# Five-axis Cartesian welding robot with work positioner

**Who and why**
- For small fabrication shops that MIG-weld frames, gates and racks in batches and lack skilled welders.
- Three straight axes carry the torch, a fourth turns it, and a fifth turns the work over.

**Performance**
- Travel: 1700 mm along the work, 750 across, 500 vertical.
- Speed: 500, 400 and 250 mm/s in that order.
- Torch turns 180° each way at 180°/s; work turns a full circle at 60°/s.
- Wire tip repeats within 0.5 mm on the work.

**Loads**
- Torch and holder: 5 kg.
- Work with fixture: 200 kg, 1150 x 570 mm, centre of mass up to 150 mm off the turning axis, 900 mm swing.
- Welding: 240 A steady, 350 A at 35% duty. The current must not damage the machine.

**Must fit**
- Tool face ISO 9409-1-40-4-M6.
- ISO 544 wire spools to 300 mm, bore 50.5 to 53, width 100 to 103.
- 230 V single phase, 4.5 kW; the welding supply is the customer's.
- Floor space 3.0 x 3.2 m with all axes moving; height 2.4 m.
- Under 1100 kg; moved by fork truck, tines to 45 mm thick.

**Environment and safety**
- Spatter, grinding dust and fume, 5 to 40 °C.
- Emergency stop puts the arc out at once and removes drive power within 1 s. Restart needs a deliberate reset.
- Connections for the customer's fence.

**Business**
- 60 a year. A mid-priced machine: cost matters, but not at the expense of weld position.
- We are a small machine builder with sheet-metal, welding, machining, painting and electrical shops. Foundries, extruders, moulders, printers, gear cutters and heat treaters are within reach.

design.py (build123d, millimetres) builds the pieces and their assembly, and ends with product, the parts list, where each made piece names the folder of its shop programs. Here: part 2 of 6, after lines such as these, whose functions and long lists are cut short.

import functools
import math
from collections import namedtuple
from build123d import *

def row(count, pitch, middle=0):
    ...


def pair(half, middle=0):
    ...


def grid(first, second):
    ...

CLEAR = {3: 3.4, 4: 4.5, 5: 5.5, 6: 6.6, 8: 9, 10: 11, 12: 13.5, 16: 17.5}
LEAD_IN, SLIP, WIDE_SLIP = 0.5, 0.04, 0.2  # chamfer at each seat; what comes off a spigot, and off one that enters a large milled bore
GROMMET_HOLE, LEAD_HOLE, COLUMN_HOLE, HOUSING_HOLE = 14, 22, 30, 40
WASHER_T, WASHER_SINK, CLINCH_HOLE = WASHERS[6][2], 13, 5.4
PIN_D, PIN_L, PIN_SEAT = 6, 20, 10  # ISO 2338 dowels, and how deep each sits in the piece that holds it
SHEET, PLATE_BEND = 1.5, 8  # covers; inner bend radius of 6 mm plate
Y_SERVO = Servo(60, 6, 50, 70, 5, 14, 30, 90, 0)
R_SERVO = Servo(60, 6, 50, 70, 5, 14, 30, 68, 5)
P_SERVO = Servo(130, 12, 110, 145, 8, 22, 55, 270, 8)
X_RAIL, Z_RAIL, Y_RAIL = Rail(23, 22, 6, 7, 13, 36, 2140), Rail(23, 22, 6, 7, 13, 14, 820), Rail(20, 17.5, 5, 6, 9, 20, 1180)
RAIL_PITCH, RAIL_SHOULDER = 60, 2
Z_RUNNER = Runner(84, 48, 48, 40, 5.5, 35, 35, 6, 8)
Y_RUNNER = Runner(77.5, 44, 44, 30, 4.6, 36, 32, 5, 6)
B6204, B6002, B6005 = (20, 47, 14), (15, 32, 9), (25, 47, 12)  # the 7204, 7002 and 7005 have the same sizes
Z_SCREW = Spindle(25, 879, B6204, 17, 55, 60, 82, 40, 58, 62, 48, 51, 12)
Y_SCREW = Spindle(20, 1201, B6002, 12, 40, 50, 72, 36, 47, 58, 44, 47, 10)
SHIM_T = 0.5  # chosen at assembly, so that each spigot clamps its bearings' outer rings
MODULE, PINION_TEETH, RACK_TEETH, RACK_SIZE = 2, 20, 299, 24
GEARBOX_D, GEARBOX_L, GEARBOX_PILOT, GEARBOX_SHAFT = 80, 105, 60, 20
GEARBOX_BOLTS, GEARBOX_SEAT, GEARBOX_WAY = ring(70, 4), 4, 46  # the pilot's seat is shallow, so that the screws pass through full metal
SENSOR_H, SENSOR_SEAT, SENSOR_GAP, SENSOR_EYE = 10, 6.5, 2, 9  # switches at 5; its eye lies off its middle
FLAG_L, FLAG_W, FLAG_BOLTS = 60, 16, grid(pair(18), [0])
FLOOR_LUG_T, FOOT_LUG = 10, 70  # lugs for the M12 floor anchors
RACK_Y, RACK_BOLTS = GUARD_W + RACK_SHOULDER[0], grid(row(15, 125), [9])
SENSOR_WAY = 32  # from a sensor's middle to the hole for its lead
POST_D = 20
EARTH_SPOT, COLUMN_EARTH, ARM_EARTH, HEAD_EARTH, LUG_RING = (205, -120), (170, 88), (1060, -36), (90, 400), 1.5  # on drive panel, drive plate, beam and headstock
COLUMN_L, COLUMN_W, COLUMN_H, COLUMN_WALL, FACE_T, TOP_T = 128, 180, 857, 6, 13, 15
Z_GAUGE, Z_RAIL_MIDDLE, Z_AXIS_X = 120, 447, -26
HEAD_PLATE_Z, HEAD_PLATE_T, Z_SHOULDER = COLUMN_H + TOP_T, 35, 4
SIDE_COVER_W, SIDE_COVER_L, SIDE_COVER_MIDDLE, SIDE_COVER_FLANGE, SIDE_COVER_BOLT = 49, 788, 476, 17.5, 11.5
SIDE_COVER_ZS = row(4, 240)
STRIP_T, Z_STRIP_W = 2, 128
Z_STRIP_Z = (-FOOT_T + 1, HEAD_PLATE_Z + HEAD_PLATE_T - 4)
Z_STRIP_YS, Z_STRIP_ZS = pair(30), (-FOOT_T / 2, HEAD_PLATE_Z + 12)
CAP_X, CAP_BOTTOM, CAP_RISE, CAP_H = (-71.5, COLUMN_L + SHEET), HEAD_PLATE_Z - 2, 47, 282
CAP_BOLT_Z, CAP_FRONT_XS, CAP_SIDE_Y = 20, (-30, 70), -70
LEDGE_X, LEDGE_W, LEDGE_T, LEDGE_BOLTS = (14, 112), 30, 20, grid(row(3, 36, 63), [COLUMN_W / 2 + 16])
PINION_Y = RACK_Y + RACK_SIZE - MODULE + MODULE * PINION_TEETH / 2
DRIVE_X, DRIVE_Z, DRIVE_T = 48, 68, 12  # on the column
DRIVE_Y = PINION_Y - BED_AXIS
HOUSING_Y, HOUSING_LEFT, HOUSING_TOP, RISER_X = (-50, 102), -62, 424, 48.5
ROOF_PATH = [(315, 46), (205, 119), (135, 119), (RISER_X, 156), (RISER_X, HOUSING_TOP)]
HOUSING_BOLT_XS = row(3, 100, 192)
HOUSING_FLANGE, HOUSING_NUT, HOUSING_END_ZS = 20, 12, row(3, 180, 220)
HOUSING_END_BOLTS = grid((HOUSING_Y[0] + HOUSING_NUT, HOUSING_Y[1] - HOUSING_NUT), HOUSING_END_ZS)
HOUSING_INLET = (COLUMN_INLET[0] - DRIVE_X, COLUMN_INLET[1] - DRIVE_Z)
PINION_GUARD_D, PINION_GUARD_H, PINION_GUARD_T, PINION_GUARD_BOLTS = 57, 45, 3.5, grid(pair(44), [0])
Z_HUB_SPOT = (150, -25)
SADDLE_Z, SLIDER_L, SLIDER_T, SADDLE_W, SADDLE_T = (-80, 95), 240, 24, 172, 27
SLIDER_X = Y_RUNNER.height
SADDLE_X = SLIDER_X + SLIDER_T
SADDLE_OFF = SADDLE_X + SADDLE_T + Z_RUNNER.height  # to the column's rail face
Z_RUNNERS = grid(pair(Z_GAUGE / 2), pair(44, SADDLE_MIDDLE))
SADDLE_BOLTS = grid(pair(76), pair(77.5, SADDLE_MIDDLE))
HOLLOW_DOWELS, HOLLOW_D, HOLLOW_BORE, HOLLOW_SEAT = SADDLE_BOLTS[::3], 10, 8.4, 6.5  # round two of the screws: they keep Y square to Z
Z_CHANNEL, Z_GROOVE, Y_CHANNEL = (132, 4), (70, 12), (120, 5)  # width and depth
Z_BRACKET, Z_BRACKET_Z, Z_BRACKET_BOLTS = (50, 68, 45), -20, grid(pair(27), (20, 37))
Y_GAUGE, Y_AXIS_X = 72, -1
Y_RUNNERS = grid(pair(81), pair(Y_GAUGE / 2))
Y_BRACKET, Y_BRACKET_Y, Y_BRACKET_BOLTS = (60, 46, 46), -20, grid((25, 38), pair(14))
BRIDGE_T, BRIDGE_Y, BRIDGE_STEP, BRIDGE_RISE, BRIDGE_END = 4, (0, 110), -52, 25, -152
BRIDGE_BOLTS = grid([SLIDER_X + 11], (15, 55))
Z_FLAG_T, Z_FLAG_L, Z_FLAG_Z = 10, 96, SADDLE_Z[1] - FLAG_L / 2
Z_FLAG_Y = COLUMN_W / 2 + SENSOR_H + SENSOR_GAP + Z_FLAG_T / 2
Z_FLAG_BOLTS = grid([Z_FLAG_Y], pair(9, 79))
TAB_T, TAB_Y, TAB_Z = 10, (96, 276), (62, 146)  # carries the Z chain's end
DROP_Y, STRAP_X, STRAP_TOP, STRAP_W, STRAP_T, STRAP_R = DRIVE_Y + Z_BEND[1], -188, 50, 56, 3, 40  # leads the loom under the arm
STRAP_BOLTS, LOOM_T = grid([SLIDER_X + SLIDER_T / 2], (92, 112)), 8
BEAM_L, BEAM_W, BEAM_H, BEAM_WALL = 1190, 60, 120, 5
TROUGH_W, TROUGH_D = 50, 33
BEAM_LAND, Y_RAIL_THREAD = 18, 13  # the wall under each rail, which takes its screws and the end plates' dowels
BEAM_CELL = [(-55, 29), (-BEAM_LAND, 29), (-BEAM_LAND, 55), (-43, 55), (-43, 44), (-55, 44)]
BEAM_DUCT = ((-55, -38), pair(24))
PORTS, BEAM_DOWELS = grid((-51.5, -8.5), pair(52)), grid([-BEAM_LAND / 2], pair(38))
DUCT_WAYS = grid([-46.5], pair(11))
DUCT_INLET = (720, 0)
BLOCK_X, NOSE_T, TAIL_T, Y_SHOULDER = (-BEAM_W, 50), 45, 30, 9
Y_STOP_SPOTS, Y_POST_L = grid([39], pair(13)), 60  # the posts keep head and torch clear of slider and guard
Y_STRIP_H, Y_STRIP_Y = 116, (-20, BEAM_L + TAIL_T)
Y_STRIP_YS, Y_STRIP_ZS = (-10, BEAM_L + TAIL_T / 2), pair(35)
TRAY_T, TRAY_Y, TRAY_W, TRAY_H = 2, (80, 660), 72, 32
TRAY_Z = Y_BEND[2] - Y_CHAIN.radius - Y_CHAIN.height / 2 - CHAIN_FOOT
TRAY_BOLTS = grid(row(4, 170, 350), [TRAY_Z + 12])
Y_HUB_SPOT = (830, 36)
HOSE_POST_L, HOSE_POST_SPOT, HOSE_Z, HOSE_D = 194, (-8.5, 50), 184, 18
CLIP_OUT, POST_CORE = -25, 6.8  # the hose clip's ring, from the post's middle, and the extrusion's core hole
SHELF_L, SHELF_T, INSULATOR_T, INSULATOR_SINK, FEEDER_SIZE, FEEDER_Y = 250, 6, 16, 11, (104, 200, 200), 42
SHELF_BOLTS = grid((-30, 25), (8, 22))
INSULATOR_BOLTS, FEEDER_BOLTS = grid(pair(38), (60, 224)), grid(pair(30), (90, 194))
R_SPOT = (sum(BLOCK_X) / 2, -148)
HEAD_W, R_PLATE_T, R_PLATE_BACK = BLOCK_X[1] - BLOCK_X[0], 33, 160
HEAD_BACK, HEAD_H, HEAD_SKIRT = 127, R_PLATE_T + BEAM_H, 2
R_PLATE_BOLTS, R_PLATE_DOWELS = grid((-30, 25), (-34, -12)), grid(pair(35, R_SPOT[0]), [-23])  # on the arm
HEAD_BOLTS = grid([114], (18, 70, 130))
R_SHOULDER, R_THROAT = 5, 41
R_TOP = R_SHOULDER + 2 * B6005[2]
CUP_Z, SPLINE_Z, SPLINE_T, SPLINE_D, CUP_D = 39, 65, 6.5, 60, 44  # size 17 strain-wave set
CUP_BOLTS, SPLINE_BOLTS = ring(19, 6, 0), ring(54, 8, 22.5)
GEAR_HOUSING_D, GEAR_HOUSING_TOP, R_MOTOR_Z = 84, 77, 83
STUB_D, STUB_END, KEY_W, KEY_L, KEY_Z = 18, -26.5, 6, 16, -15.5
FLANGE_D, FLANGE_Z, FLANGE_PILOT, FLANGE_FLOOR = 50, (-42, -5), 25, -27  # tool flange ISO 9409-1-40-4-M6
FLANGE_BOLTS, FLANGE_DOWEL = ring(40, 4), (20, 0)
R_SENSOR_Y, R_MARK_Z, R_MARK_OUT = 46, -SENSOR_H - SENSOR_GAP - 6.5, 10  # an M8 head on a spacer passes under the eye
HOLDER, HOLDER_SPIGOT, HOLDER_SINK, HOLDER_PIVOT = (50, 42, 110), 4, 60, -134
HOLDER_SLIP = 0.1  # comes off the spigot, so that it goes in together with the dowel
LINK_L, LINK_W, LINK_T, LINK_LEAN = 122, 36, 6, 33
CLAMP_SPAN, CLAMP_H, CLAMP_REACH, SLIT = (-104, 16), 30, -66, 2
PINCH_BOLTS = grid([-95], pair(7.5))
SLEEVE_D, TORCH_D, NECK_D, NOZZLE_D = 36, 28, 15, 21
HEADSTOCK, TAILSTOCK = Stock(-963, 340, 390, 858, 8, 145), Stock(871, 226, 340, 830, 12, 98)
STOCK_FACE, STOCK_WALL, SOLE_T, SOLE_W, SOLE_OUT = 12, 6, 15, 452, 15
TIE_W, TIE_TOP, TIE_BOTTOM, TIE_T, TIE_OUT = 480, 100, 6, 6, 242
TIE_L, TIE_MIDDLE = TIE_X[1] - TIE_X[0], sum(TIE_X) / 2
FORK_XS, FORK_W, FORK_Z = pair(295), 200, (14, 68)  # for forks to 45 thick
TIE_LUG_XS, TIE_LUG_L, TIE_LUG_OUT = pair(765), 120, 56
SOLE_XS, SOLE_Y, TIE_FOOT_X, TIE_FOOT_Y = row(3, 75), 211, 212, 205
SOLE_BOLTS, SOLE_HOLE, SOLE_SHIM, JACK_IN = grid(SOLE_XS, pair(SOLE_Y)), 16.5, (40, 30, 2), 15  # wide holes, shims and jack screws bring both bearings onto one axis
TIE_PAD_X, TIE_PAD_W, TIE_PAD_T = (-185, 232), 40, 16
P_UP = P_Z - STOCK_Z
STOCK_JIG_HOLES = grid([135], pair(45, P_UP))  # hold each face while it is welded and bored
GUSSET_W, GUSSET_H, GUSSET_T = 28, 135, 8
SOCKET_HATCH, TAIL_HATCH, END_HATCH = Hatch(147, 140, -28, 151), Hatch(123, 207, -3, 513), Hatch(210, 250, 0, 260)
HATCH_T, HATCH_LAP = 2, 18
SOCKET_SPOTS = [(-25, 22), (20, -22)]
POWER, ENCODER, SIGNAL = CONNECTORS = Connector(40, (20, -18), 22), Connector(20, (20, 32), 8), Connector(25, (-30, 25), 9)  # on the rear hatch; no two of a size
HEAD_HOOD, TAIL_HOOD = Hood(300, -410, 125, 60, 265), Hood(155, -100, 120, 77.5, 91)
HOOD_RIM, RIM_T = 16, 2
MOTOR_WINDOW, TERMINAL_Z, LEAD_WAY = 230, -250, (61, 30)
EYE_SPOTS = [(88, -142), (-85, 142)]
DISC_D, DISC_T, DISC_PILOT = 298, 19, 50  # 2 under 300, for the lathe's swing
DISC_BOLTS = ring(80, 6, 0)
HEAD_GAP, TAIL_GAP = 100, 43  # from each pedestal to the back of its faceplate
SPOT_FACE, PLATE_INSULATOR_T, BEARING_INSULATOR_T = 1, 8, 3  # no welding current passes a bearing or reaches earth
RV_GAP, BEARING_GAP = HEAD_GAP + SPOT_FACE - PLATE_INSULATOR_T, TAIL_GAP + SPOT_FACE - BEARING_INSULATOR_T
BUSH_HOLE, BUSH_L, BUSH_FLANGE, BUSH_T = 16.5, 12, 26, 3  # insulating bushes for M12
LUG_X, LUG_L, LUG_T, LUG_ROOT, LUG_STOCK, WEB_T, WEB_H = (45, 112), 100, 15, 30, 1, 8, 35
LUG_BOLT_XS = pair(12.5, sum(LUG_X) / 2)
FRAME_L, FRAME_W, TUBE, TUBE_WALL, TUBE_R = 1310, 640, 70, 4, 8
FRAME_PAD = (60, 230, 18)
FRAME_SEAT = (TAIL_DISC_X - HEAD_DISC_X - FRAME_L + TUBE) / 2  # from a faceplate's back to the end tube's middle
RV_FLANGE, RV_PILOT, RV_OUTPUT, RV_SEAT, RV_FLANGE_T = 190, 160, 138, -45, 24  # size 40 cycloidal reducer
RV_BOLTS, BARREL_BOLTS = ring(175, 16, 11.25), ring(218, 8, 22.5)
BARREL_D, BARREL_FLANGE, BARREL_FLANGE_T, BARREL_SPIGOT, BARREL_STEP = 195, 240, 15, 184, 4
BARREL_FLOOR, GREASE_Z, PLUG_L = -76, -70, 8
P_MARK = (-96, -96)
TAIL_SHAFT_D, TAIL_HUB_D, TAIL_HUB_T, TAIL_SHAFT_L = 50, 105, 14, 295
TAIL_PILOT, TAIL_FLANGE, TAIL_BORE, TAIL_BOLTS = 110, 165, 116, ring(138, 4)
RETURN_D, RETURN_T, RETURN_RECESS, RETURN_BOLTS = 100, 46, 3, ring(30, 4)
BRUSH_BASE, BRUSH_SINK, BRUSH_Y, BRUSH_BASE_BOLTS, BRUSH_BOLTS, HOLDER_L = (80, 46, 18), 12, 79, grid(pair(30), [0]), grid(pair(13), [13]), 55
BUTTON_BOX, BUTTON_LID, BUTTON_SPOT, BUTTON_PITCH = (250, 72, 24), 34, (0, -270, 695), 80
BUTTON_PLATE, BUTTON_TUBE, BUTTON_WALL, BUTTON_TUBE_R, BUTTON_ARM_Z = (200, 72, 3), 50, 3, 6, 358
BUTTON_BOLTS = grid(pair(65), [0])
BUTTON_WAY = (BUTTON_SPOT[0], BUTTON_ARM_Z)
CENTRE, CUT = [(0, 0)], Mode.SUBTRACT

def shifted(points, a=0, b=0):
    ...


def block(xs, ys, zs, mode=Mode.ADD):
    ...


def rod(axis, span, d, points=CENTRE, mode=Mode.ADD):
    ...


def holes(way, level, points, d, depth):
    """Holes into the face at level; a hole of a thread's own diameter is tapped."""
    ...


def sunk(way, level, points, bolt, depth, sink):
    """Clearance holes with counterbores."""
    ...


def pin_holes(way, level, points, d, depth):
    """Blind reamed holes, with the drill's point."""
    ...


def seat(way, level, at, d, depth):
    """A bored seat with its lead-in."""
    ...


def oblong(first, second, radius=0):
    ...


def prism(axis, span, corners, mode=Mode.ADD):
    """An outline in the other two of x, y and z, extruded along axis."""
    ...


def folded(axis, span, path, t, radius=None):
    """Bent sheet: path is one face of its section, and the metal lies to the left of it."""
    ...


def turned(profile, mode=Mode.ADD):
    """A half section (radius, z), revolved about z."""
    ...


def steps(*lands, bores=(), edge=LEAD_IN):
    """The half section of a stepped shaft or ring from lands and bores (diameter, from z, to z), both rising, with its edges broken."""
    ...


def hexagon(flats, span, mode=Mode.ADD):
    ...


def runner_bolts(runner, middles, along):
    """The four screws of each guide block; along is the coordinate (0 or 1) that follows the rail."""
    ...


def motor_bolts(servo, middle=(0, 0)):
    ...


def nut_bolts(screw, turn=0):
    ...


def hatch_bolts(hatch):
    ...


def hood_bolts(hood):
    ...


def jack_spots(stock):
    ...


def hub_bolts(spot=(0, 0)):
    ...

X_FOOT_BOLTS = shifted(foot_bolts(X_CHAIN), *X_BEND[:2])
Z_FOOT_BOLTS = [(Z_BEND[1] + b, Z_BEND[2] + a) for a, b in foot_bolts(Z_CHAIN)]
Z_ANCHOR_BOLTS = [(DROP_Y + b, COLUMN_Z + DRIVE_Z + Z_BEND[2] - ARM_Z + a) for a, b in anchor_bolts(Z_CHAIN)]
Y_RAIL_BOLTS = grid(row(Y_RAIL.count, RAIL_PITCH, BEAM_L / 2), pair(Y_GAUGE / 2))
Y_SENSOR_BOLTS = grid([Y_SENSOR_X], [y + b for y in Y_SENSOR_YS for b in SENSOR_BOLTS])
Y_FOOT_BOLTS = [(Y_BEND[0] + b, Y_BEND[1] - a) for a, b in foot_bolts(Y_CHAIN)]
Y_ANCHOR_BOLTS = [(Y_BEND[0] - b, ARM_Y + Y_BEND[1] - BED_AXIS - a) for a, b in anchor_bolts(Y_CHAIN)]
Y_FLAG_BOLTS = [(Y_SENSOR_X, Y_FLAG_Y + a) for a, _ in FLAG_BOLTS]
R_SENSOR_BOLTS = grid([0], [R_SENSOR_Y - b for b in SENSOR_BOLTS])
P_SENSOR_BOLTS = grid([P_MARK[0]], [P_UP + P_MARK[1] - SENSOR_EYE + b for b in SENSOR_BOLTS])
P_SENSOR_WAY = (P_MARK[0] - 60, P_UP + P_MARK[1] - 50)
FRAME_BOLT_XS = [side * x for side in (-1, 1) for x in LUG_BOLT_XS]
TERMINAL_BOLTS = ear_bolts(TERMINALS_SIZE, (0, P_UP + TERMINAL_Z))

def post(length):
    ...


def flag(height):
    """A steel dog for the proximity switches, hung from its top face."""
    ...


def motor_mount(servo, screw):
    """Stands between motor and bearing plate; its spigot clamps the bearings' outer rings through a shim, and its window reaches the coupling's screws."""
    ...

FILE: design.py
def make_z_side_cover():
    with BuildPart() as part:
        folded("z", pair(SIDE_COVER_L / 2), [(-SIDE_COVER_W, 0), (0, 0), (0, SIDE_COVER_FLANGE)], SHEET)
        holes("+x", 0, grid([SIDE_COVER_BOLT], SIDE_COVER_ZS), CLEAR[4], SHEET)
    return part.part


def make_z_cover_strip():  # passes between saddle and slider
    with BuildPart() as part:
        prism("x", (-STRIP_T, 0), oblong(pair(Z_STRIP_W / 2), Z_STRIP_Z, 3))
        holes("+x", 0, grid(Z_STRIP_YS, Z_STRIP_ZS), CLEAR[4], STRIP_T)
    return part.part


CAP_TOP, CAP_BOLT = CAP_H - SHEET, CAP_BOLT_Z + HEAD_PLATE_Z - CAP_BOTTOM
CAP_SIDE = [(-COLUMN_W / 2, 0), (10 - COLUMN_W / 2, 0), (COLUMN_W / 2, CAP_RISE), (COLUMN_W / 2, CAP_TOP, SHEET), (-COLUMN_W / 2, CAP_TOP)]


def make_cap():
    half = COLUMN_W / 2
    with BuildPart() as part:
        folded("z", (0, CAP_TOP), [(CAP_X[0], -half - SHEET), (CAP_X[1], -half - SHEET), (CAP_X[1], half)], SHEET)
        prism("x", CAP_X, [(-half - SHEET, 0), *CAP_SIDE[1:-1], (-half - SHEET, CAP_TOP)], Mode.INTERSECT)
        holes("-y", -half - SHEET, grid(CAP_FRONT_XS, [CAP_BOLT]), CLEAR[4], SHEET)
        holes("+x", CAP_X[1], [(CAP_SIDE_Y, CAP_BOLT)], CLEAR[4], SHEET)
    return part.part


def make_cap_side():
    with BuildPart() as part:
        prism("x", (0, SHEET), CAP_SIDE)
    return part.part


def make_cap_lid():
    half = COLUMN_W / 2 + SHEET
    with BuildPart() as part:
        folded("x", CAP_X, [(half, CAP_RISE), (half, CAP_H), (-half, CAP_H)], SHEET)
        for z in row(5, 14, 200):
            prism("y", (half - SHEET, half), oblong(pair(60, sum(CAP_X) / 2), pair(3, z), 3), CUT)
    return part.part


DRIVE_FRONT, DRIVE_BACK = HOUSING_Y[0] + SHEET, HOUSING_Y[1] - SHEET
TONGUE_X = (LEDGE_X[0] - DRIVE_X, LEDGE_X[1] - DRIVE_X)


def make_drive_plate():
    left, right, tip = HOUSING_LEFT + SHEET, ROOF_PATH[0][0], COLUMN_W / 2 + 3 - DRIVE_Y
    with BuildPart() as part:
        prism("z", (-DRIVE_T, 0), [(left, DRIVE_FRONT, 4), (TONGUE_X[0], DRIVE_FRONT), (TONGUE_X[0], tip), (TONGUE_X[1], tip), (TONGUE_X[1], DRIVE_FRONT), (right, DRIVE_FRONT), (right, DRIVE_BACK), (left, DRIVE_BACK, 4)])
        seat("+z", 0, (0, 0), GEARBOX_PILOT, GEARBOX_SEAT)
        holes("+z", 0, CENTRE, GEARBOX_WAY, DRIVE_T)
        holes("+z", 0, GEARBOX_BOLTS, CLEAR[6], DRIVE_T)
        holes("+z", 0, shifted(LEDGE_BOLTS, -DRIVE_X, -DRIVE_Y), 10, DRIVE_T)
        holes("+z", 0, X_FOOT_BOLTS, CLEAR[4], DRIVE_T)
        holes("+z", 0, hub_bolts(Z_HUB_SPOT) + PINION_GUARD_BOLTS, 4, DRIVE_T)
        holes("+z", 0, [COLUMN_EARTH], 5, DRIVE_T)
        for way, level in (("-y", DRIVE_FRONT), ("+y", DRIVE_BACK)):
            holes(way, level, grid(HOUSING_BOLT_XS, [-DRIVE_T / 2]), 4, 10)
    return part.part


def make_pinion_guard():  # open toward the rack
    with BuildPart() as part:
        rod("z", (-PINION_GUARD_H, 0), PINION_GUARD_D)
        prism("z", (-PINION_GUARD_T, 0), oblong(pair(PINION_GUARD_BOLTS[1][0] + 8), pair(8), 8))
        holes("+z", 0, CENTRE, PINION_GUARD_D - 2 * PINION_GUARD_T, PINION_GUARD_H - PINION_GUARD_T)
        block(pair(PINION_GUARD_D), (-PINION_GUARD_D, RACK_Y + RACK_SIZE + 2 - PINION_Y), (-PINION_GUARD_H, 0), CUT)
        holes("+z", 0, PINION_GUARD_BOLTS, CLEAR[4], PINION_GUARD_T)
    return part.part


def housing_side(inward):
    """A wall on y = 0, with a flange for the end cover toward +y or -y."""
    outer, right = SHEET * (inward < 0), ROOF_PATH[0][0]
    folded("z", (-DRIVE_T, HOUSING_TOP), [(HOUSING_LEFT, outer + inward * HOUSING_FLANGE), (HOUSING_LEFT, outer), (right, outer)][::inward], SHEET)
    prism("y", pair(HOUSING_FLANGE), [(HOUSING_LEFT, -DRIVE_T), (right, -DRIVE_T), *ROOF_PATH, (HOUSING_LEFT, HOUSING_TOP)], Mode.INTERSECT)
    holes("-x", HOUSING_LEFT, grid([outer + inward * HOUSING_NUT], HOUSING_END_ZS), CLINCH_HOLE, SHEET)
    holes("-y", 0, grid(HOUSING_BOLT_XS, [-DRIVE_T / 2]), CLEAR[4], SHEET)


def make_housing_front():
    with BuildPart() as part:
        housing_side(1)
        block((TONGUE_X[0] - 1, TONGUE_X[1] + 1), (0, SHEET), (-DRIVE_T, 1), CUT)
        holes("-y", 0, [HOUSING_INLET], HOUSING_HOLE, SHEET)
    return part.part


def make_housing_back():
    with BuildPart() as part:
        housing_side(-1)
    return part.part


def make_housing_roof():
    with BuildPart() as part:
        folded("y", (DRIVE_FRONT, DRIVE_BACK), ROOF_PATH, SHEET)
        holes("+x", RISER_X, Z_FOOT_BOLTS, CLEAR[4], SHEET)
    return part.part


def make_housing_end():  # comes off, so that the X motor is changed with the loom in place
    with BuildPart() as part:
        prism("x", (-SHEET, 0), oblong(HOUSING_Y, (-DRIVE_T, HOUSING_TOP), 3))
        holes("+x", 0, HOUSING_END_BOLTS, CLEAR[4], SHEET)
    return part.part


# ================================================================ saddle
def make_saddle():
    with BuildPart() as part:
        block((0, SADDLE_T), pair(SADDLE_W / 2), SADDLE_Z)
        block((0, Z_CHANNEL[1]), pair(Z_CHANNEL[0] / 2), SADDLE_Z, CUT)
        block((SADDLE_T - Z_GROOVE[1], SADDLE_T), pair(Z_GROOVE[0] / 2), SADDLE_Z, CUT)
        sunk("-x", 0, runner_bolts(Z_RUNNER, Z_RUNNERS, 1), 6, SADDLE_T, 14)
        sunk("-x", 0, shifted(Z_BRACKET_BOLTS, 0, Z_BRACKET_Z), 6, SADDLE_T, 10.5)
        holes("-x", 0, SADDLE_BOLTS, 8, SADDLE_T)
        for at in HOLLOW_DOWELS:
            seat("-x", 0, at, HOLLOW_D, HOLLOW_SEAT)
    return part.part


Z_BRACKET_FACE = SADDLE_X + SADDLE_T - Z_GROOVE[1] - SADDLE_OFF - Z_AXIS_X


def make_z_nut_bracket():
    with BuildPart() as part:
        block((Z_BRACKET_FACE, Z_BRACKET_FACE + Z_BRACKET[0]), pair(Z_BRACKET[1] / 2), (0, Z_BRACKET[2]))
        seat("-z", 0, (0, 0), Z_SCREW.nut, Z_BRACKET[2])
        holes("-z", 0, nut_bolts(Z_SCREW), 6, 11)
        holes("-x", Z_BRACKET_FACE, Z_BRACKET_BOLTS, 6, 14)
    return part.part


def make_slider():
    with BuildPart() as part:
        block((0, SLIDER_T), pair(SLIDER_L / 2), SADDLE_Z)
        block((SLIDER_T - Y_CHANNEL[1], SLIDER_T), pair(SLIDER_L / 2), pair(Y_CHANNEL[0] / 2), CUT)
        sunk("+x", SLIDER_T, runner_bolts(Y_RUNNER, Y_RUNNERS, 0) + shifted(Y_BRACKET_BOLTS, Y_BRACKET_Y), 5, SLIDER_T, 13)
        holes("+x", SLIDER_T, SADDLE_BOLTS, CLEAR[8], SLIDER_T)
        for at in HOLLOW_DOWELS:
            seat("+x", SLIDER_T, at, HOLLOW_D, HOLLOW_SEAT)
        holes("+x", SLIDER_T, Z_FLAG_BOLTS, CLEAR[5], SLIDER_T)
        holes("+z", SADDLE_Z[1], shifted(BRIDGE_BOLTS, -SLIDER_X), 5, 13)
        holes("-z", SADDLE_Z[0], shifted(STRAP_BOLTS, -SLIDER_X), 5, 13)
    return part.part


Y_BRACKET_FACE = SLIDER_X - Y_AXIS_X


def make_y_nut_bracket():
    with BuildPart() as part:
        block((Y_BRACKET_FACE - Y_BRACKET[0], Y_BRACKET_FACE), (0, Y_BRACKET[1]), pair(Y_BRACKET[2] / 2))
        seat("-y", 0, (0, 0), Y_SCREW.nut, Y_BRACKET[1])
        holes("-y", 0, nut_bolts(Y_SCREW, 90), 6, 13)
        holes("+x", Y_BRACKET_FACE, Y_BRACKET_BOLTS, 5, 11)
    return part.part


def make_chain_bridge():  # reaches over the arm to the Y chain
    with BuildPart() as part:
        folded("y", BRIDGE_Y, [(BRIDGE_END, BRIDGE_RISE), (BRIDGE_STEP, BRIDGE_RISE), (BRIDGE_STEP, 0), (SADDLE_X - 1, 0)], BRIDGE_T)
        holes("-z", 0, BRIDGE_BOLTS + Y_FLAG_BOLTS, CLEAR[5], BRIDGE_T)
        holes("-z", BRIDGE_RISE, Y_ANCHOR_BOLTS, 4, BRIDGE_T)
    return part.part


def make_loom_strap():  # hangs under the slider; the loom is tied to its outside, away from the sliding arm
    near, far = pair(STRAP_W / 2, DROP_Y)
    front, left = STRAP_BOLTS[0][1] - 10, STRAP_X - STRAP_T
    with BuildPart() as part:
        folded("y", (front, far), [(SADDLE_X, 0), (STRAP_X, 0), (STRAP_X, STRAP_TOP - SADDLE_Z[0])], STRAP_T, STRAP_R)
        prism("z", (-STRAP_T, STRAP_TOP - SADDLE_Z[0]), [(SADDLE_X, front), (SADDLE_X, far), (left, far), (left, near), (-20, near), (SLIDER_X, front)], Mode.INTERSECT)
        holes("+z", 0, STRAP_BOLTS, CLEAR[5], STRAP_T)
    return part.part


def make_y_flag():
    return flag(SADDLE_Z[1] - BEAM_H / 2 - SENSOR_H - SENSOR_GAP)


def make_chain_tab():
    with BuildPart() as part:
        prism("x", (0, TAB_T), [(TAB_Y[0], TAB_Z[0], 3), (TAB_Y[1], TAB_Z[0], 6), (TAB_Y[1], TAB_Z[1], 6), (TAB_Y[0] + 44, TAB_Z[1], 6), (TAB_Y[0], SADDLE_Z[1], 3)])
        holes("-x", 0, Z_FLAG_BOLTS, CLEAR[5], TAB_T)
        holes("-x", 0, Z_ANCHOR_BOLTS, 4, TAB_T)
    return part.part


def make_z_flag():
    with BuildPart() as part:
        block((0, Z_FLAG_L), pair(Z_FLAG_T / 2), pair(FLAG_L / 2))
        holes("-x", 0, shifted(Z_FLAG_BOLTS, -Z_FLAG_Y, -Z_FLAG_Z), 5, 15)
    return part.part


# ================================================================ arm
Y_SEAT = (Y_GAUGE + Y_RAIL.width) / 2  # each rail lies against a shoulder here
BEAM_HALF = [(-TROUGH_D, TROUGH_W / 2), (0, TROUGH_W / 2), (0, Y_SEAT), (RAIL_SHOULDER, Y_SEAT), (RAIL_SHOULDER, BEAM_H / 2), (-BEAM_W, BEAM_H / 2)]
BEAM_OUTLINE = [(x, -z) for x, z in BEAM_HALF[::-1]] + BEAM_HALF
BEAM_CELLS = [BEAM_CELL, [(x, -z) for x, z in BEAM_CELL], [c[:2] for c in oblong(*BEAM_DUCT)]]


def make_beam():
    with BuildPart() as part:
        prism("y", (0, BEAM_L), BEAM_OUTLINE)
        for cell in BEAM_CELLS:
            prism("y", (0, BEAM_L), cell, CUT)
        holes("+x", 0, Y_RAIL_BOLTS, Y_RAIL.bolt, Y_RAIL_THREAD)
        for way, level in (("-y", 0), ("+y", BEAM_L)):
            holes(way, level, PORTS, 6, 18)
            pin_holes(way, level, BEAM_DOWELS, PIN_D, PIN_SEAT)
        holes("-x", -BEAM_W, TRAY_BOLTS + hub_bolts(Y_HUB_SPOT), 4, BEAM_WALL)
        holes("-x", -BEAM_W, [DUCT_INLET], 25, BEAM_WALL)
        holes("-x", -BEAM_W, [ARM_EARTH], 5, BEAM_WALL)
        holes("+z", BEAM_H / 2, Y_SENSOR_BOLTS, 3, BEAM_WALL)
        holes("+z", BEAM_H / 2, [HOSE_POST_SPOT], 8, 12)
    return part.part


def make_nose_block():
    with BuildPart() as part:
        block(BLOCK_X, (-NOSE_T, 0), pair(BEAM_H / 2))
        seat("+y", 0, (Y_AXIS_X, 0), B6002[1], 16)
        holes("+y", 0, PORTS, CLEAR[6], NOSE_T)
        holes("+y", 0, DUCT_WAYS, 15, NOSE_T)
        holes("+y", 0, Y_STOP_SPOTS, CLEAR[6], NOSE_T)
        holes("+y", 0, BEAM_DOWELS, PIN_D, NOSE_T)
        pin_holes("-z", -BEAM_H / 2, R_PLATE_DOWELS, PIN_D, PIN_SEAT)
        holes("-z", -BEAM_H / 2, R_PLATE_BOLTS, 6, 16)
        holes("+x", BLOCK_X[1], grid(Y_STRIP_YS[:1], Y_STRIP_ZS), 4, 10)
        for way, level in zip(("-x", "+x"), BLOCK_X):
            holes(way, level, shifted(HEAD_BOLTS[1:], R_SPOT[1], -R_PLATE_T - BEAM_H / 2), 4, 8)
    return part.part


def make_y_bearing_plate():
    at = (Y_AXIS_X, 0)
    with BuildPart() as part:
        block(BLOCK_X, (0, TAIL_T), pair(BEAM_H / 2))
        seat("+y", TAIL_T, at, B6002[1], TAIL_T - Y_SHOULDER)
        holes("+y", TAIL_T, [at], B6002[1] - 5, TAIL_T)
        holes("+y", TAIL_T, motor_bolts(Y_SERVO, at), 5, 15)
        holes("+y", TAIL_T, PORTS, CLEAR[6], TAIL_T)
        holes("+y", TAIL_T, BEAM_DOWELS, PIN_D, TAIL_T)
        holes("-y", 0, Y_STOP_SPOTS, 6, 14)
        holes("+z", BEAM_H / 2, SHELF_BOLTS, 6, 16)
        holes("+x", BLOCK_X[1], grid([Y_STRIP_YS[1] - BEAM_L], Y_STRIP_ZS), 4, 10)
    return part.part


def make_y_stop_post():
    with BuildPart() as part:
        rod("z", (0, Y_POST_L), POST_D)
        holes("+z", Y_POST_L, CENTRE, 6, 14)
        holes("-z", 0, CENTRE, 6, 18)
    return part.part


def make_y_motor_mount():
    return motor_mount(Y_SERVO, Y_SCREW)


def make_arm_cover():
    with BuildPart() as part:
        prism("x", (0, STRIP_T), oblong(Y_STRIP_Y, pair(Y_STRIP_H / 2), 2))
        holes("-x", 0, grid(Y_STRIP_YS, Y_STRIP_ZS), CLEAR[4], STRIP_T)
    return part.part


def make_chain_tray():
    with BuildPart() as part:
        folded("y", TRAY_Y, [(-BEAM_W - TRAY_W, TRAY_Z - TRAY_T), (-BEAM_W, TRAY_Z - TRAY_T), (-BEAM_W, TRAY_Z + TRAY_H)], TRAY_T)
        holes("+x", -BEAM_W, TRAY_BOLTS, CLEAR[4], TRAY_T)
        holes("+z", TRAY_Z, Y_FOOT_BOLTS, CLEAR[4], TRAY_T)
    return part.part


POST_SIDE = [(12.5, -12.5), (12.5, -3), (10.5, -3), (10.5, -6), (9.5, -6), (6.5, -3), (6.5, 3), (9.5, 6), (10.5, 6), (10.5, 3), (12.5, 3)]  # T-slot profile 25 x 25, slot 6
POST_OUTLINE = [p for turn in (1, 1j, -1, -1j) for p in [((complex(*c) * turn).real, (complex(*c) * turn).imag) for c in POST_SIDE]]


def make_hose_post():
    with BuildPart() as part:
        prism("z", (0, HOSE_POST_L), POST_OUTLINE)
        holes("-z", 0, CENTRE, POST_CORE, HOSE_POST_L)
        holes("+z", HOSE_POST_L, CENTRE, 8, 18)
        holes("-z", 0, CENTRE, 8, 18)
    return part.part


def make_feeder_shelf():
    with BuildPart() as part:
        prism("z", (0, SHELF_T), oblong(pair(HEAD_W / 2), (0, SHELF_L), 5))
        holes("-z", 0, shifted(SHELF_BOLTS, -R_SPOT[0]), CLEAR[6], SHELF_T)
        holes("-z", 0, INSULATOR_BOLTS, 6, SHELF_T)
        holes("-z", 0, FEEDER_BOLTS, 22, SHELF_T)  # keep the feeder's screws clear of the steel
    return part.part


def make_feeder_insulator():  # the earthed screws' heads lie well under its top
    with BuildPart() as part:
        block(pair(FEEDER_SIZE[0] / 2), (FEEDER_Y, FEEDER_Y + FEEDER_SIZE[1]), (0, INSULATOR_T))
        holes("+z", INSULATOR_T, INSULATOR_BOLTS + FEEDER_BOLTS, CLEAR[6], INSULATOR_T)
        holes("+z", INSULATOR_T, INSULATOR_BOLTS, WASHER_SINK, INSULATOR_SINK)
    return part.part


# ================================================================ head and torch
def head_plan(half, back):
    return [(-half, back), (-half, -half, half), (half, -half, half), (half, back)]


def make_head_floor():
    with BuildPart() as part:
        prism("z", (0, R_PLATE_T), head_plan(HEAD_W / 2, R_PLATE_BACK))
        seat("+z", R_PLATE_T, (0, 0), B6005[1], R_PLATE_T - R_SHOULDER)
        holes("+z", R_PLATE_T, CENTRE, R_THROAT, R_PLATE_T)
        holes("+z", R_PLATE_T, motor_bolts(R_SERVO), 5, 13)
        holes("+z", R_PLATE_T, [(0, R_SENSOR_Y + SENSOR_WAY)], 13, R_PLATE_T)
        sunk("-z", 0, shifted(R_PLATE_BOLTS, -R_SPOT[0], -R_SPOT[1]), 6, R_PLATE_T, 7)
        holes("+z", R_PLATE_T, shifted(R_PLATE_DOWELS, -R_SPOT[0], -R_SPOT[1]), PIN_D, R_PLATE_T)
        holes("-z", 0, R_SENSOR_BOLTS, 3, 8)
        for way, level in zip(("-x", "+x"), pair(HEAD_W / 2)):
            holes(way, level, HEAD_BOLTS[:1], 4, 10)
    return part.part


def make_head_cover():
    half = HEAD_W / 2 + SHEET
    with BuildPart() as part:
        folded("z", (-HEAD_SKIRT, HEAD_H), [c[:2] for c in head_plan(half, HEAD_BACK)], SHEET, HEAD_W / 2)
        holes("+x", half, HEAD_BOLTS, CLEAR[4], 2 * half)
        for z in row(8, 12, 90):  # vents
            prism("x", (-half, SHEET - half), oblong((25, 95), pair(2.5, z), 2.5), CUT)
    return part.part


def make_head_lid():
    with BuildPart() as part:
        prism("z", (0, SHEET), head_plan(HEAD_W / 2 + SHEET, HEAD_BACK))
    return part.part


R_SPINDLE = steps((STUB_D - SLIP, STUB_END, FLANGE_Z[1]), (B6005[0], FLANGE_Z[1], R_TOP), (31, R_TOP, CUP_Z), (10 - SLIP, CUP_Z, CUP_Z + 2))
GEAR_HOUSING = steps((B6005[1] - SLIP, R_TOP + SHIM_T, R_PLATE_T), (GEAR_HOUSING_D, R_PLATE_T, GEAR_HOUSING_TOP), bores=[(R_THROAT, R_TOP + SHIM_T, CUP_Z - 2), (CUP_D + 3, CUP_Z - 2, SPLINE_Z), (SPLINE_D, SPLINE_Z, GEAR_HOUSING_TOP)])
R_MOTOR_FLANGE = steps((SPLINE_D - SLIP, -2, 0), (GEAR_HOUSING_D, 0, R_MOTOR_Z - GEAR_HOUSING_TOP), bores=[(R_SERVO.pilot, -2, R_MOTOR_Z - GEAR_HOUSING_TOP)])
TORCH_FLANGE = steps((FLANGE_D, *FLANGE_Z), bores=[(FLANGE_PILOT, FLANGE_Z[0], FLANGE_FLOOR), (STUB_D, FLANGE_FLOOR, FLANGE_Z[1])])
SLEEVE = steps((SLEEVE_D, -CLAMP_H / 2 - 2, CLAMP_H / 2), (SLEEVE_D + 6, CLAMP_H / 2, CLAMP_H / 2 + 6), bores=[(TORCH_D, -CLAMP_H / 2 - 2, CLAMP_H / 2 + 6)])


def make_r_spindle():
    with BuildPart() as part:
        turned(R_SPINDLE)
        prism("x", (STUB_D / 2 - 3.5, STUB_D), oblong(pair(KEY_W / 2), pair(KEY_L / 2, KEY_Z), KEY_W / 2), CUT)  # DIN 6885 keyseat
        holes("+z", CUP_Z, CUP_BOLTS, 4, 11)
        holes("-z", STUB_END, CENTRE, 6, 18)
    return part.part


def make_gear_housing():
    with BuildPart() as part:
        turned(GEAR_HOUSING)
        holes("+z", GEAR_HOUSING_TOP, motor_bolts(R_SERVO), CLEAR[5], GEAR_HOUSING_TOP - R_PLATE_T)
        holes("+z", SPLINE_Z, SPLINE_BOLTS, 3, 8)
    return part.part

def make_r_motor_flange():
    with BuildPart() as part:
        turned(R_MOTOR_FLANGE)
        holes("-z", 0, motor_bolts(R_SERVO), CLEAR[5], R_MOTOR_Z - GEAR_HOUSING_TOP)
    return part.part


def make_torch_flange():  # its tool face is ISO 9409-1-40-4-M6
    with BuildPart() as part:
        turned(TORCH_FLANGE)
        block((0, STUB_D / 2 + 2.8), pair(KEY_W / 2), FLANGE_Z, CUT)
        holes("-z", FLANGE_Z[0], FLANGE_BOLTS, 6, 12)
        pin_holes("-z", FLANGE_Z[0], [FLANGE_DOWEL], PIN_D, PIN_SEAT + 2)
        holes("+x", FLANGE_D / 2, [(0, KEY_Z)], 6, FLANGE_D / 2 - 5)
        holes("+y", FLANGE_D / 2, [(0, R_MARK_Z)], 8, FLANGE_D / 2 - 5)
    return part.part


def make_torch_holder():  # located by spigot and dowel, and screwed on from the tool's side
    with BuildPart() as part:
        block(pair(HOLDER[0] / 2), pair(HOLDER[1] / 2), (-HOLDER[2], 0))
        rod("z", (0, HOLDER_SPIGOT), FLANGE_PILOT - HOLDER_SLIP)
        chamfer(part.edges().group_by(Axis.Z)[-1], LEAD_IN)
        sunk("-z", -HOLDER[2], FLANGE_BOLTS, 6, HOLDER[2], HOLDER_SINK)
        pin_holes("+z", 0, [FLANGE_DOWEL], PIN_D, PIN_SEAT)
        holes("+x", HOLDER[0] / 2, [(0, HOLDER_PIVOT - FLANGE_Z[0])], 8, HOLDER[0])
        holes("+x", HOLDER[0] / 2, [(0, -24)], 18, HOLDER[0])
    return part.part


def make_torch_link():
    with BuildPart() as part:
        prism("x", pair(LINK_T / 2), oblong(pair(LINK_W / 2), (-LINK_L - LINK_W / 2, LINK_W / 2), LINK_W / 2))
        holes("+x", LINK_T / 2, grid([0], (0, -LINK_L)), CLEAR[8], LINK_T)
    return part.part


def make_torch_clamp():
    half = HOLDER[0] / 2
    with BuildPart() as part:
        block(pair(half), CLAMP_SPAN, pair(CLAMP_H / 2))
        seat("+z", CLAMP_H / 2, (0, CLAMP_REACH), SLEEVE_D, CLAMP_H)
        block(pair(SLIT / 2), (CLAMP_SPAN[0], CLAMP_REACH), pair(CLAMP_H / 2), CUT)
        holes("+x", half, CENTRE, 8, 2 * half)
        holes("+x", half, PINCH_BOLTS, CLEAR[6], half)
        holes("-x", -half, PINCH_BOLTS, 6, half)
    return part.part


def make_torch_sleeve():  # keeps the welding current out of the arm
    with BuildPart() as part:
        turned(SLEEVE)
        block(pair(SLIT / 2), (-SLEEVE_D, 0), pair(CLAMP_H), CUT)
    return part.part


# ================================================================ positioner
TIE_FEET = grid((HEADSTOCK.x - TIE_FOOT_X, TAILSTOCK.x + TIE_FOOT_X), pair(TIE_FOOT_Y))


def make_floor_tie():
    half = TIE_W / 2
    with BuildPart() as part:
        folded("x", pair(TIE_L / 2), [(half, TIE_BOTTOM), (half, TIE_TOP), (-half, TIE_TOP), (-half, TIE_BOTTOM)], TIE_T, PLATE_BEND)
        for x in FORK_XS:
            prism("y", pair(half), oblong(pair(FORK_W / 2, x), FORK_Z, 6), CUT)
        for stock in (HEADSTOCK, TAILSTOCK):
            holes("+z", TIE_TOP, shifted(SOLE_BOLTS, stock.x - TIE_MIDDLE), CLEAR[12], TIE_T)
        holes("+z", TIE_TOP, shifted(TIE_FEET, -TIE_MIDDLE), CLEAR[16], TIE_T)
    return part.part


def make_tie_rib():
    half, top = TIE_W / 2 - TIE_T, TIE_TOP - TIE_T
    with BuildPart() as part:
        prism("x", pair(TIE_T / 2), [(-half, TIE_BOTTOM), (half, TIE_BOTTOM), (half, top, PLATE_BEND + 1), (-half, top, PLATE_BEND + 1)])
    return part.part


def make_tie_lug():  # takes an M12 floor anchor
    with BuildPart() as part:
        prism("z", (0, FLOOR_LUG_T), [(-TIE_LUG_L / 2, 0), (TIE_LUG_L / 2, 0), (TIE_LUG_L / 2, TIE_LUG_OUT, 4), (-TIE_LUG_L / 2, TIE_LUG_OUT, 4)])
        holes("-z", 0, [(0, TIE_LUG_OUT / 2)], CLEAR[12], FLOOR_LUG_T)
    return part.part


def make_sole_shim():  # slides in round its screw; the gauge is chosen when the bearings are lined up
    length, width, t = SOLE_SHIM
    with BuildPart() as part:
        prism("z", (-t, 0), oblong(pair(length / 2), pair(width / 2), 2))
        prism("z", (-t, 0), oblong((-CLEAR[12] / 2, length), pair(CLEAR[12] / 2), CLEAR[12] / 2), CUT)
    return part.part


def make_tie_pad():
    with BuildPart() as part:
        block(TIE_PAD_X, pair(TIE_PAD_W / 2), pair(TIE_PAD_T / 2))
        holes("+z", TIE_PAD_T / 2, grid(SOLE_XS, [SOLE_Y - TIE_FOOT_Y]), 12, TIE_PAD_T)
        holes("+z", TIE_PAD_T / 2, [(TIE_FOOT_X, 0)], 16, TIE_PAD_T)
    return part.part


def sole(stock):
    with BuildPart() as part:
        prism("z", (-SOLE_T, 0), oblong(pair(stock.length / 2 + SOLE_OUT), pair(SOLE_W / 2), 8))
        prism("z", (-SOLE_T, 0), oblong(pair(stock.length / 2 - 40), pair(stock.width / 2 - 35), 20), CUT)
        holes("+z", 0, SOLE_BOLTS, SOLE_HOLE, SOLE_T)
        holes("+z", 0, jack_spots(stock), 10, SOLE_T)
    return part.part


def stock_end(stock, t):
    block((0, t), pair(stock.width / 2), (0, stock.height - stock.top))


def stock_side(stock, span, hatch):
    block(span, (0, STOCK_WALL), (0, stock.height - stock.top))
    hatchway("y", hatch)


def hatchway(axis, hatch):
    prism(axis, (0, STOCK_WALL), oblong(pair(hatch.width / 2 - HATCH_LAP, hatch.across), pair(hatch.height / 2 - HATCH_LAP, hatch.up), 8), CUT)
    holes("-" + axis, 0, shifted(hatch_bolts(hatch), hatch.across, hatch.up), 4, STOCK_WALL)


HEAD_SIDE = (STOCK_WALL - HEADSTOCK.length / 2, HEADSTOCK.length / 2 - STOCK_FACE)
TAIL_SIDE = (STOCK_FACE - TAILSTOCK.length / 2, TAILSTOCK.length / 2 - STOCK_WALL)


def make_headstock_sole():
    return sole(HEADSTOCK)


def make_headstock_face():  # the barrel's seat is faced and bored after welding
    with BuildPart() as part:
        stock_end(HEADSTOCK, STOCK_FACE)
        holes("+x", STOCK_FACE, [(0, P_UP)], BARREL_FLANGE + 4, SPOT_FACE)
        seat("+x", STOCK_FACE - SPOT_FACE, (0, P_UP), BARREL_SPIGOT, STOCK_FACE)
        holes("-x", 0, shifted(BARREL_BOLTS, 0, P_UP), 10, STOCK_FACE)
        holes("+x", STOCK_FACE, P_SENSOR_BOLTS, 3, 8)
        holes("-x", 0, [P_SENSOR_WAY], GROMMET_HOLE, STOCK_FACE)
        holes("-x", 0, STOCK_JIG_HOLES, CLEAR[6], STOCK_FACE)
    return part.part


def make_headstock_end():
    with BuildPart() as part:
        stock_end(HEADSTOCK, STOCK_WALL)
        prism("x", (0, STOCK_WALL), oblong(pair(MOTOR_WINDOW / 2), pair(MOTOR_WINDOW / 2, P_UP - 10), 20), CUT)
        holes("-x", 0, [(0, P_UP + TERMINAL_Z - 100)], 60, STOCK_WALL)
        holes("-x", 0, shifted(hood_bolts(HEAD_HOOD), 0, P_UP) + TERMINAL_BOLTS, 4, STOCK_WALL)
        holes("-x", 0, [HEAD_EARTH], 5, STOCK_WALL)
    return part.part


def make_headstock_front():
    with BuildPart() as part:
        stock_side(HEADSTOCK, HEAD_SIDE, SOCKET_HATCH)
        holes("-y", 0, [BUTTON_WAY], GROMMET_HOLE, STOCK_WALL)
    return part.part


def make_headstock_back():
    with BuildPart() as part:
        stock_side(HEADSTOCK, HEAD_SIDE, SOCKET_HATCH)
    return part.part


def make_headstock_top():
    with BuildPart() as part:
        block(pair(HEADSTOCK.length / 2), pair(HEADSTOCK.width / 2), (-HEADSTOCK.top, 0))
    return part.part


def make_tailstock_sole():
    return sole(TAILSTOCK)


def make_tailstock_face():  # the bearing's seat is faced and bored after welding
    with BuildPart() as part:
        stock_end(TAILSTOCK, STOCK_FACE)
        holes("-x", 0, [(0, P_UP)], TAIL_FLANGE + 4, SPOT_FACE)
        seat("-x", SPOT_FACE, (0, P_UP), TAIL_BORE, STOCK_FACE)
        holes("-x", 0, shifted(TAIL_BOLTS, 0, P_UP), 12, STOCK_FACE)
        holes("-x", 0, STOCK_JIG_HOLES, CLEAR[6], STOCK_FACE)
    return part.part


def make_tailstock_end():
    with BuildPart() as part:
        stock_end(TAILSTOCK, STOCK_WALL)
        hatchway("x", END_HATCH)
        holes("-x", 0, [(0, P_UP)], TAIL_SHAFT_D + 10, STOCK_WALL)
        holes("-x", 0, shifted(hood_bolts(TAIL_HOOD), 0, P_UP), 4, STOCK_WALL)
        holes("-x", 0, shifted(BRUSH_BASE_BOLTS, 0, P_UP + BRUSH_Y), 6, STOCK_WALL)
    return part.part


def make_tailstock_side():
    with BuildPart() as part:
        stock_side(TAILSTOCK, TAIL_SIDE, TAIL_HATCH)
    return part.part


def make_tailstock_top():
    with BuildPart() as part:
        block(pair(TAILSTOCK.length / 2), pair(TAILSTOCK.width / 2), (-TAILSTOCK.top, 0))
        holes("+z", 0, EYE_SPOTS, 12, TAILSTOCK.top)
    return part.part


def make_gusset():
    with BuildPart() as part:
        prism("x", pair(GUSSET_T / 2), [(0, 0), (GUSSET_W, 0), (GUSSET_W, 12), (6, GUSSET_H), (0, GUSSET_H)])
    return part.part


def hatch_plate(hatch):
    prism("z", (0, HATCH_T), oblong(pair(hatch.width / 2), pair(hatch.height / 2), 12))
    holes("-z", 0, hatch_bolts(hatch), CLEAR[4], HATCH_T)


def make_socket_hatch():
    with BuildPart() as part:
        hatch_plate(SOCKET_HATCH)
        holes("-z", 0, SOCKET_SPOTS, 28.5, HATCH_T)
    return part.part


def make_drive_hatch():
    with BuildPart() as part:
        hatch_plate(SOCKET_HATCH)
        for connector in CONNECTORS:
            holes("-z", 0, [connector.spot], connector.thread + 0.5, HATCH_T)
    return part.part


def make_tail_hatch():
    with BuildPart() as part:
        hatch_plate(TAIL_HATCH)
    return part.part


def make_end_hatch():
    with BuildPart() as part:
        hatch_plate(END_HATCH)
    return part.part


def hood_plan(hood, out):
    half, top = hood.width / 2 + out, hood.top + out
    return [(half, hood.bottom - max(out, 0)), (half, top, hood.radius + out), (-half, top, hood.radius + out), (-half, hood.bottom - max(out, 0))]


def hood_rim(hood):
    with BuildPart() as part:
        prism("z", (0, RIM_T), hood_plan(hood, HOOD_RIM))
        prism("z", (0, RIM_T), [(x, max(y, hood.bottom + 5), *r) for x, y, *r in hood_plan(hood, -5)], CUT)
        holes("-z", 0, hood_bolts(hood), CLEAR[4], RIM_T)
    return part.part


def hood_wrap(hood):
    with BuildPart() as part:
        folded("z", (RIM_T, hood.depth), [c[:2] for c in hood_plan(hood, 0)], SHEET, hood.radius - SHEET)
    return part.part


def hood_face(hood):
    """The face of a hood, with its floor folded on."""
    half, knee = hood.width / 2 - SHEET, hood.bottom + 10
    folded("x", pair(half), [(knee, hood.depth), (hood.bottom, hood.depth), (hood.bottom, RIM_T)], SHEET)
    prism("z", (hood.depth - SHEET, hood.depth), [(x, max(y, knee), *r) for x, y, *r in hood_plan(hood, -SHEET)])


def make_motor_hood_rim():
    return hood_rim(HEAD_HOOD)


def make_motor_hood_wrap():
    return hood_wrap(HEAD_HOOD)


def make_motor_hood_face():
    with BuildPart() as part:
        hood_face(HEAD_HOOD)
        for y in row(6, 16, -40) + row(6, 16, -300):  # vents
            prism("z", (HEAD_HOOD.depth - SHEET, HEAD_HOOD.depth), oblong(pair(80), pair(3.5, y), 3.5), CUT)
    return part.part


def make_brush_hood_rim():
    return hood_rim(TAIL_HOOD)


def make_brush_hood_wrap():
    return hood_wrap(TAIL_HOOD)


def make_brush_hood_face():
    with BuildPart() as part:
        hood_face(TAIL_HOOD)
        holes("-y", TAIL_HOOD.bottom, [LEAD_WAY], LEAD_HOLE, SHEET)
        for x in row(8, 13, -15):  # vents
            prism("y", (TAIL_HOOD.bottom, TAIL_HOOD.bottom + SHEET), oblong(pair(3, x), (15, 75), 3), CUT)
    return part.part


P_MOTOR_Z = -RV_GAP - BARREL_STEP
BARREL = steps((BARREL_SPIGOT - WIDE_SLIP, P_MOTOR_Z, -RV_GAP), (BARREL_FLANGE, -RV_GAP, BARREL_FLANGE_T - RV_GAP), (BARREL_D, BARREL_FLANGE_T - RV_GAP, RV_SEAT),
               bores=[(P_SERVO.pilot + 5.6, P_MOTOR_Z, P_MOTOR_Z + 1.6), (P_SERVO.pilot, P_MOTOR_Z + 1.6, BARREL_FLOOR), (RV_PILOT, BARREL_FLOOR, RV_SEAT)])
FACEPLATE = steps((DISC_D, 0, DISC_T), bores=[(DISC_PILOT, 0, DISC_T)])
PLATE_INSULATOR = steps((RV_OUTPUT, 0, PLATE_INSULATOR_T), (DISC_PILOT - SLIP, PLATE_INSULATOR_T, PLATE_INSULATOR_T + 4), bores=[(DISC_PILOT, 0, 4.5), (0, 4.5, PLATE_INSULATOR_T + 4)])
BEARING_RING = (SPOT_FACE - STOCK_FACE - BEARING_INSULATOR_T, -BEARING_INSULATOR_T, 0)
BEARING_INSULATOR = steps((TAIL_BORE - WIDE_SLIP, *BEARING_RING[:2]), (TAIL_FLANGE, *BEARING_RING[1:]), bores=[(TAIL_PILOT, *BEARING_RING[::2])])
TAIL_SHAFT = steps((TAIL_SHAFT_D - SLIP, -TAIL_SHAFT_L, -TAIL_HUB_T), (TAIL_HUB_D, -TAIL_HUB_T, 0), (DISC_PILOT - SLIP, 0, 4))
RETURN_DISC = steps((RETURN_D, 0, RETURN_T), bores=[(0, 0, RETURN_T - RETURN_RECESS), (TAIL_SHAFT_D, RETURN_T - RETURN_RECESS, RETURN_T)])


def make_reducer_barrel():  # the step at the motor's pilot takes an O-ring; grease goes in at the lower port until it comes out of the upper
    with BuildPart() as part:
        turned(BARREL)
        holes("-z", -RV_GAP, BARREL_BOLTS, CLEAR[10], BARREL_FLANGE_T)
        holes("+z", RV_SEAT, RV_BOLTS, 8, 14)
        holes("-z", P_MOTOR_Z, motor_bolts(P_SERVO), 8, 15)
        holes("+y", BARREL_D / 2, [(0, GREASE_Z)], 10, BARREL_D)
    return part.part


def make_faceplate():
    with BuildPart() as part:
        turned(FACEPLATE)
        holes("+z", DISC_T, DISC_BOLTS, BUSH_HOLE, DISC_T)
        holes("+z", DISC_T, [P_MARK], CLEAR[6], DISC_T)
    return part.part


def make_faceplate_insulator():
    with BuildPart() as part:
        turned(PLATE_INSULATOR)
        holes("-z", 0, DISC_BOLTS, CLEAR[12], PLATE_INSULATOR_T)
    return part.part


def make_bearing_insulator():
    with BuildPart() as part:
        turned(BEARING_INSULATOR)
        holes("+z", 0, TAIL_BOLTS, CLEAR[12], BEARING_INSULATOR_T)
    return part.part


def make_frame_lug():  # its seat is milled from the faceplate's bore after welding, and stops short of the weld
    with BuildPart() as part:
        block(LUG_X, (-LUG_T, LUG_STOCK), (0, LUG_L))
        block(LUG_X, (0, LUG_STOCK), (LUG_ROOT, LUG_L), CUT)
        holes("+y", 0, grid(LUG_BOLT_XS, [FRAME_SEAT - DISC_T]), CLEAR[12], LUG_T)
    return part.part


def make_lug_web():
    with BuildPart() as part:
        prism("x", pair(WEB_T / 2), [(0, 0), (0, LUG_L - 8), (-8, LUG_L - 8), (-WEB_H, 15), (-WEB_H, 0)])
    return part.part


def make_p_flag():
    return post(HEAD_GAP - SENSOR_H - SENSOR_GAP)


def make_tail_shaft():
    with BuildPart() as part:
        turned(TAIL_SHAFT)
        holes("+z", 0, DISC_BOLTS, 12, TAIL_HUB_T)
        holes("-z", -TAIL_SHAFT_L, RETURN_BOLTS, 6, 14)
    return part.part


def make_return_disc():
    with BuildPart() as part:
        turned(RETURN_DISC)
        holes("-z", 0, RETURN_BOLTS, CLEAR[6], RETURN_T)
    return part.part


def make_brush_insulator():
    with BuildPart() as part:
        block(pair(BRUSH_BASE[0] / 2), pair(BRUSH_BASE[1] / 2), (0, BRUSH_BASE[2]))
        holes("+z", BRUSH_BASE[2], BRUSH_BASE_BOLTS, CLEAR[6], BRUSH_BASE[2])
        holes("+z", BRUSH_BASE[2], BRUSH_BASE_BOLTS, WASHER_SINK, BRUSH_SINK)
        holes("+z", BRUSH_BASE[2], BRUSH_BOLTS, 5, 11)
    return part.part


def square_tube(span, size, wall, radius):
    prism("x", span, oblong(pair(size / 2), pair(size / 2), radius))
    prism("x", span, oblong(pair(size / 2 - wall), pair(size / 2 - wall), radius - wall), CUT)


def frame_tube(length):
    """Mitred at both ends; its long side lies toward -y. The vent is underneath."""
    with BuildPart() as part:
        square_tube(pair(length / 2), TUBE, TUBE_WALL, TUBE_R)
        prism("z", pair(TUBE), [(-length / 2 - 1, -TUBE / 2 - 1), (length / 2 + 1, -TUBE / 2 - 1), (length / 2 - TUBE - 1, TUBE / 2 + 1), (TUBE + 1 - length / 2, TUBE / 2 + 1)], Mode.INTERSECT)
        holes("-z", -TUBE / 2, [(length / 2 - 120, 0)], 7, TUBE_WALL)
    return part.part


def make_frame_side():
    return frame_tube(FRAME_L)


def make_frame_end():
    return frame_tube(FRAME_W)


def make_frame_pad():  # both are milled in one plane after welding; the middle hole takes the fixture's earth strap
    with BuildPart() as part:
        block(pair(FRAME_PAD[0] / 2), pair(FRAME_PAD[1] / 2), (-FRAME_PAD[2], 0))
        holes("+z", 0, grid([0], FRAME_BOLT_XS + [0]), 12, FRAME_PAD[2])
    return part.part


BUTTON_POST_L, BUTTON_ARM_L = BUTTON_SPOT[2] - BUTTON_PLATE[2] - BUTTON_ARM_Z, -BUTTON_SPOT[1] - HEADSTOCK.width / 2


def elbow_tube(length):
    """Mitred at x = 0; its long side lies toward -y."""
    with BuildPart() as part:
        square_tube((-BUTTON_TUBE / 2, length), BUTTON_TUBE, BUTTON_WALL, BUTTON_TUBE_R)
        prism("z", pair(BUTTON_TUBE), [(-BUTTON_TUBE, -BUTTON_TUBE), (BUTTON_TUBE, BUTTON_TUBE), (-BUTTON_TUBE, BUTTON_TUBE)], CUT)
    return part.part


def make_button_post():
    return elbow_tube(BUTTON_POST_L)


def make_button_arm():
    return elbow_tube(BUTTON_ARM_L)


def make_button_bracket():
    length, width, t = BUTTON_PLATE
    with BuildPart() as part:
        prism("z", (-t, 0), oblong(pair(length / 2), pair(width / 2), 6))
        holes("+z", 0, CENTRE, LEAD_HOLE, t)
        holes("+z", 0, BUTTON_BOLTS, CLEAR[4], t)
    return part.part


# ================================================================ bought parts
HEADS = {"ISO4762": {3: (5.5, 3, 2.5), 4: (7, 4, 3), 5: (8.5, 5, 4), 6: (10, 6, 5), 8: (13, 8, 6), 10: (16, 10, 8), 12: (18, 12, 10)},
         "ISO7380": {3: (5.7, 1.65, 2), 4: (7.6, 2.2, 2.5), 5: (9.5, 2.75, 3), 6: (10.5, 3.3, 4), 8: (14, 4.4, 5)}}


@functools.cache
def make_screw(name):
    standard, size = name.split(" M")
    d, length = map(int, size.split("x"))
    r, tip = d / 2, min(0.12 * d, 0.6)
    shank = [(0, -length), (r - tip, -length), (r, tip - length), (r, 0)]
    with BuildPart() as part:
        if standard in HEADS:
            across, high, key = HEADS[standard][d]
            crown = [(across / 2, 0.9 * high), (0.45 * across, high)] if standard == "ISO4762" else [(across / 2, 0.15 * high), (0.45 * across, 0.4 * high), (0.2 * across + 0.3, high)]
            turned([*shank, (across / 2, 0), *crown, (0, high)])
            hexagon(key, (0.45 * high, high), CUT)
        else:
            turned([*shank, (0, 0)])
            if standard == "ISO4026":
                hexagon(d / 2, (-0.4 * d, 0), CUT)
    return part.part


def make_nut(d, flats, height):
    with BuildPart() as part:
        hexagon(flats, (0, height))
        holes("-z", 0, CENTRE, d, height)
    return part.part


def make_ring(bore, outside, height):
    with BuildPart() as part:
        rod("z", (0, height), outside)
        holes("-z", 0, CENTRE, bore, height)
    return part.part


def make_clinch_nut():
    with BuildPart() as part:
        turned([(2, -0.9), (2.7, -0.9), (2.7, 0), (3.95, 0), (3.95, 2), (2, 2)])
    return part.part


def make_dowel(d, length):
    with BuildPart() as part:
        turned(steps((d, 0, length), edge=d / 10))
    return part.part


def make_hollow_dowel():
    with BuildPart() as part:
        turned(steps((HOLLOW_D, *pair(HOLLOW_SEAT - 0.5)), bores=[(HOLLOW_BORE, *pair(HOLLOW_SEAT - 0.5))], edge=0.3))
    return part.part


def make_bush():
    with BuildPart() as part:
        turned(steps((BUSH_HOLE - 0.2, -BUSH_L, 0), (BUSH_FLANGE, 0, BUSH_T), bores=[(12.3, -BUSH_L, BUSH_T)], edge=0.3))
    return part.part
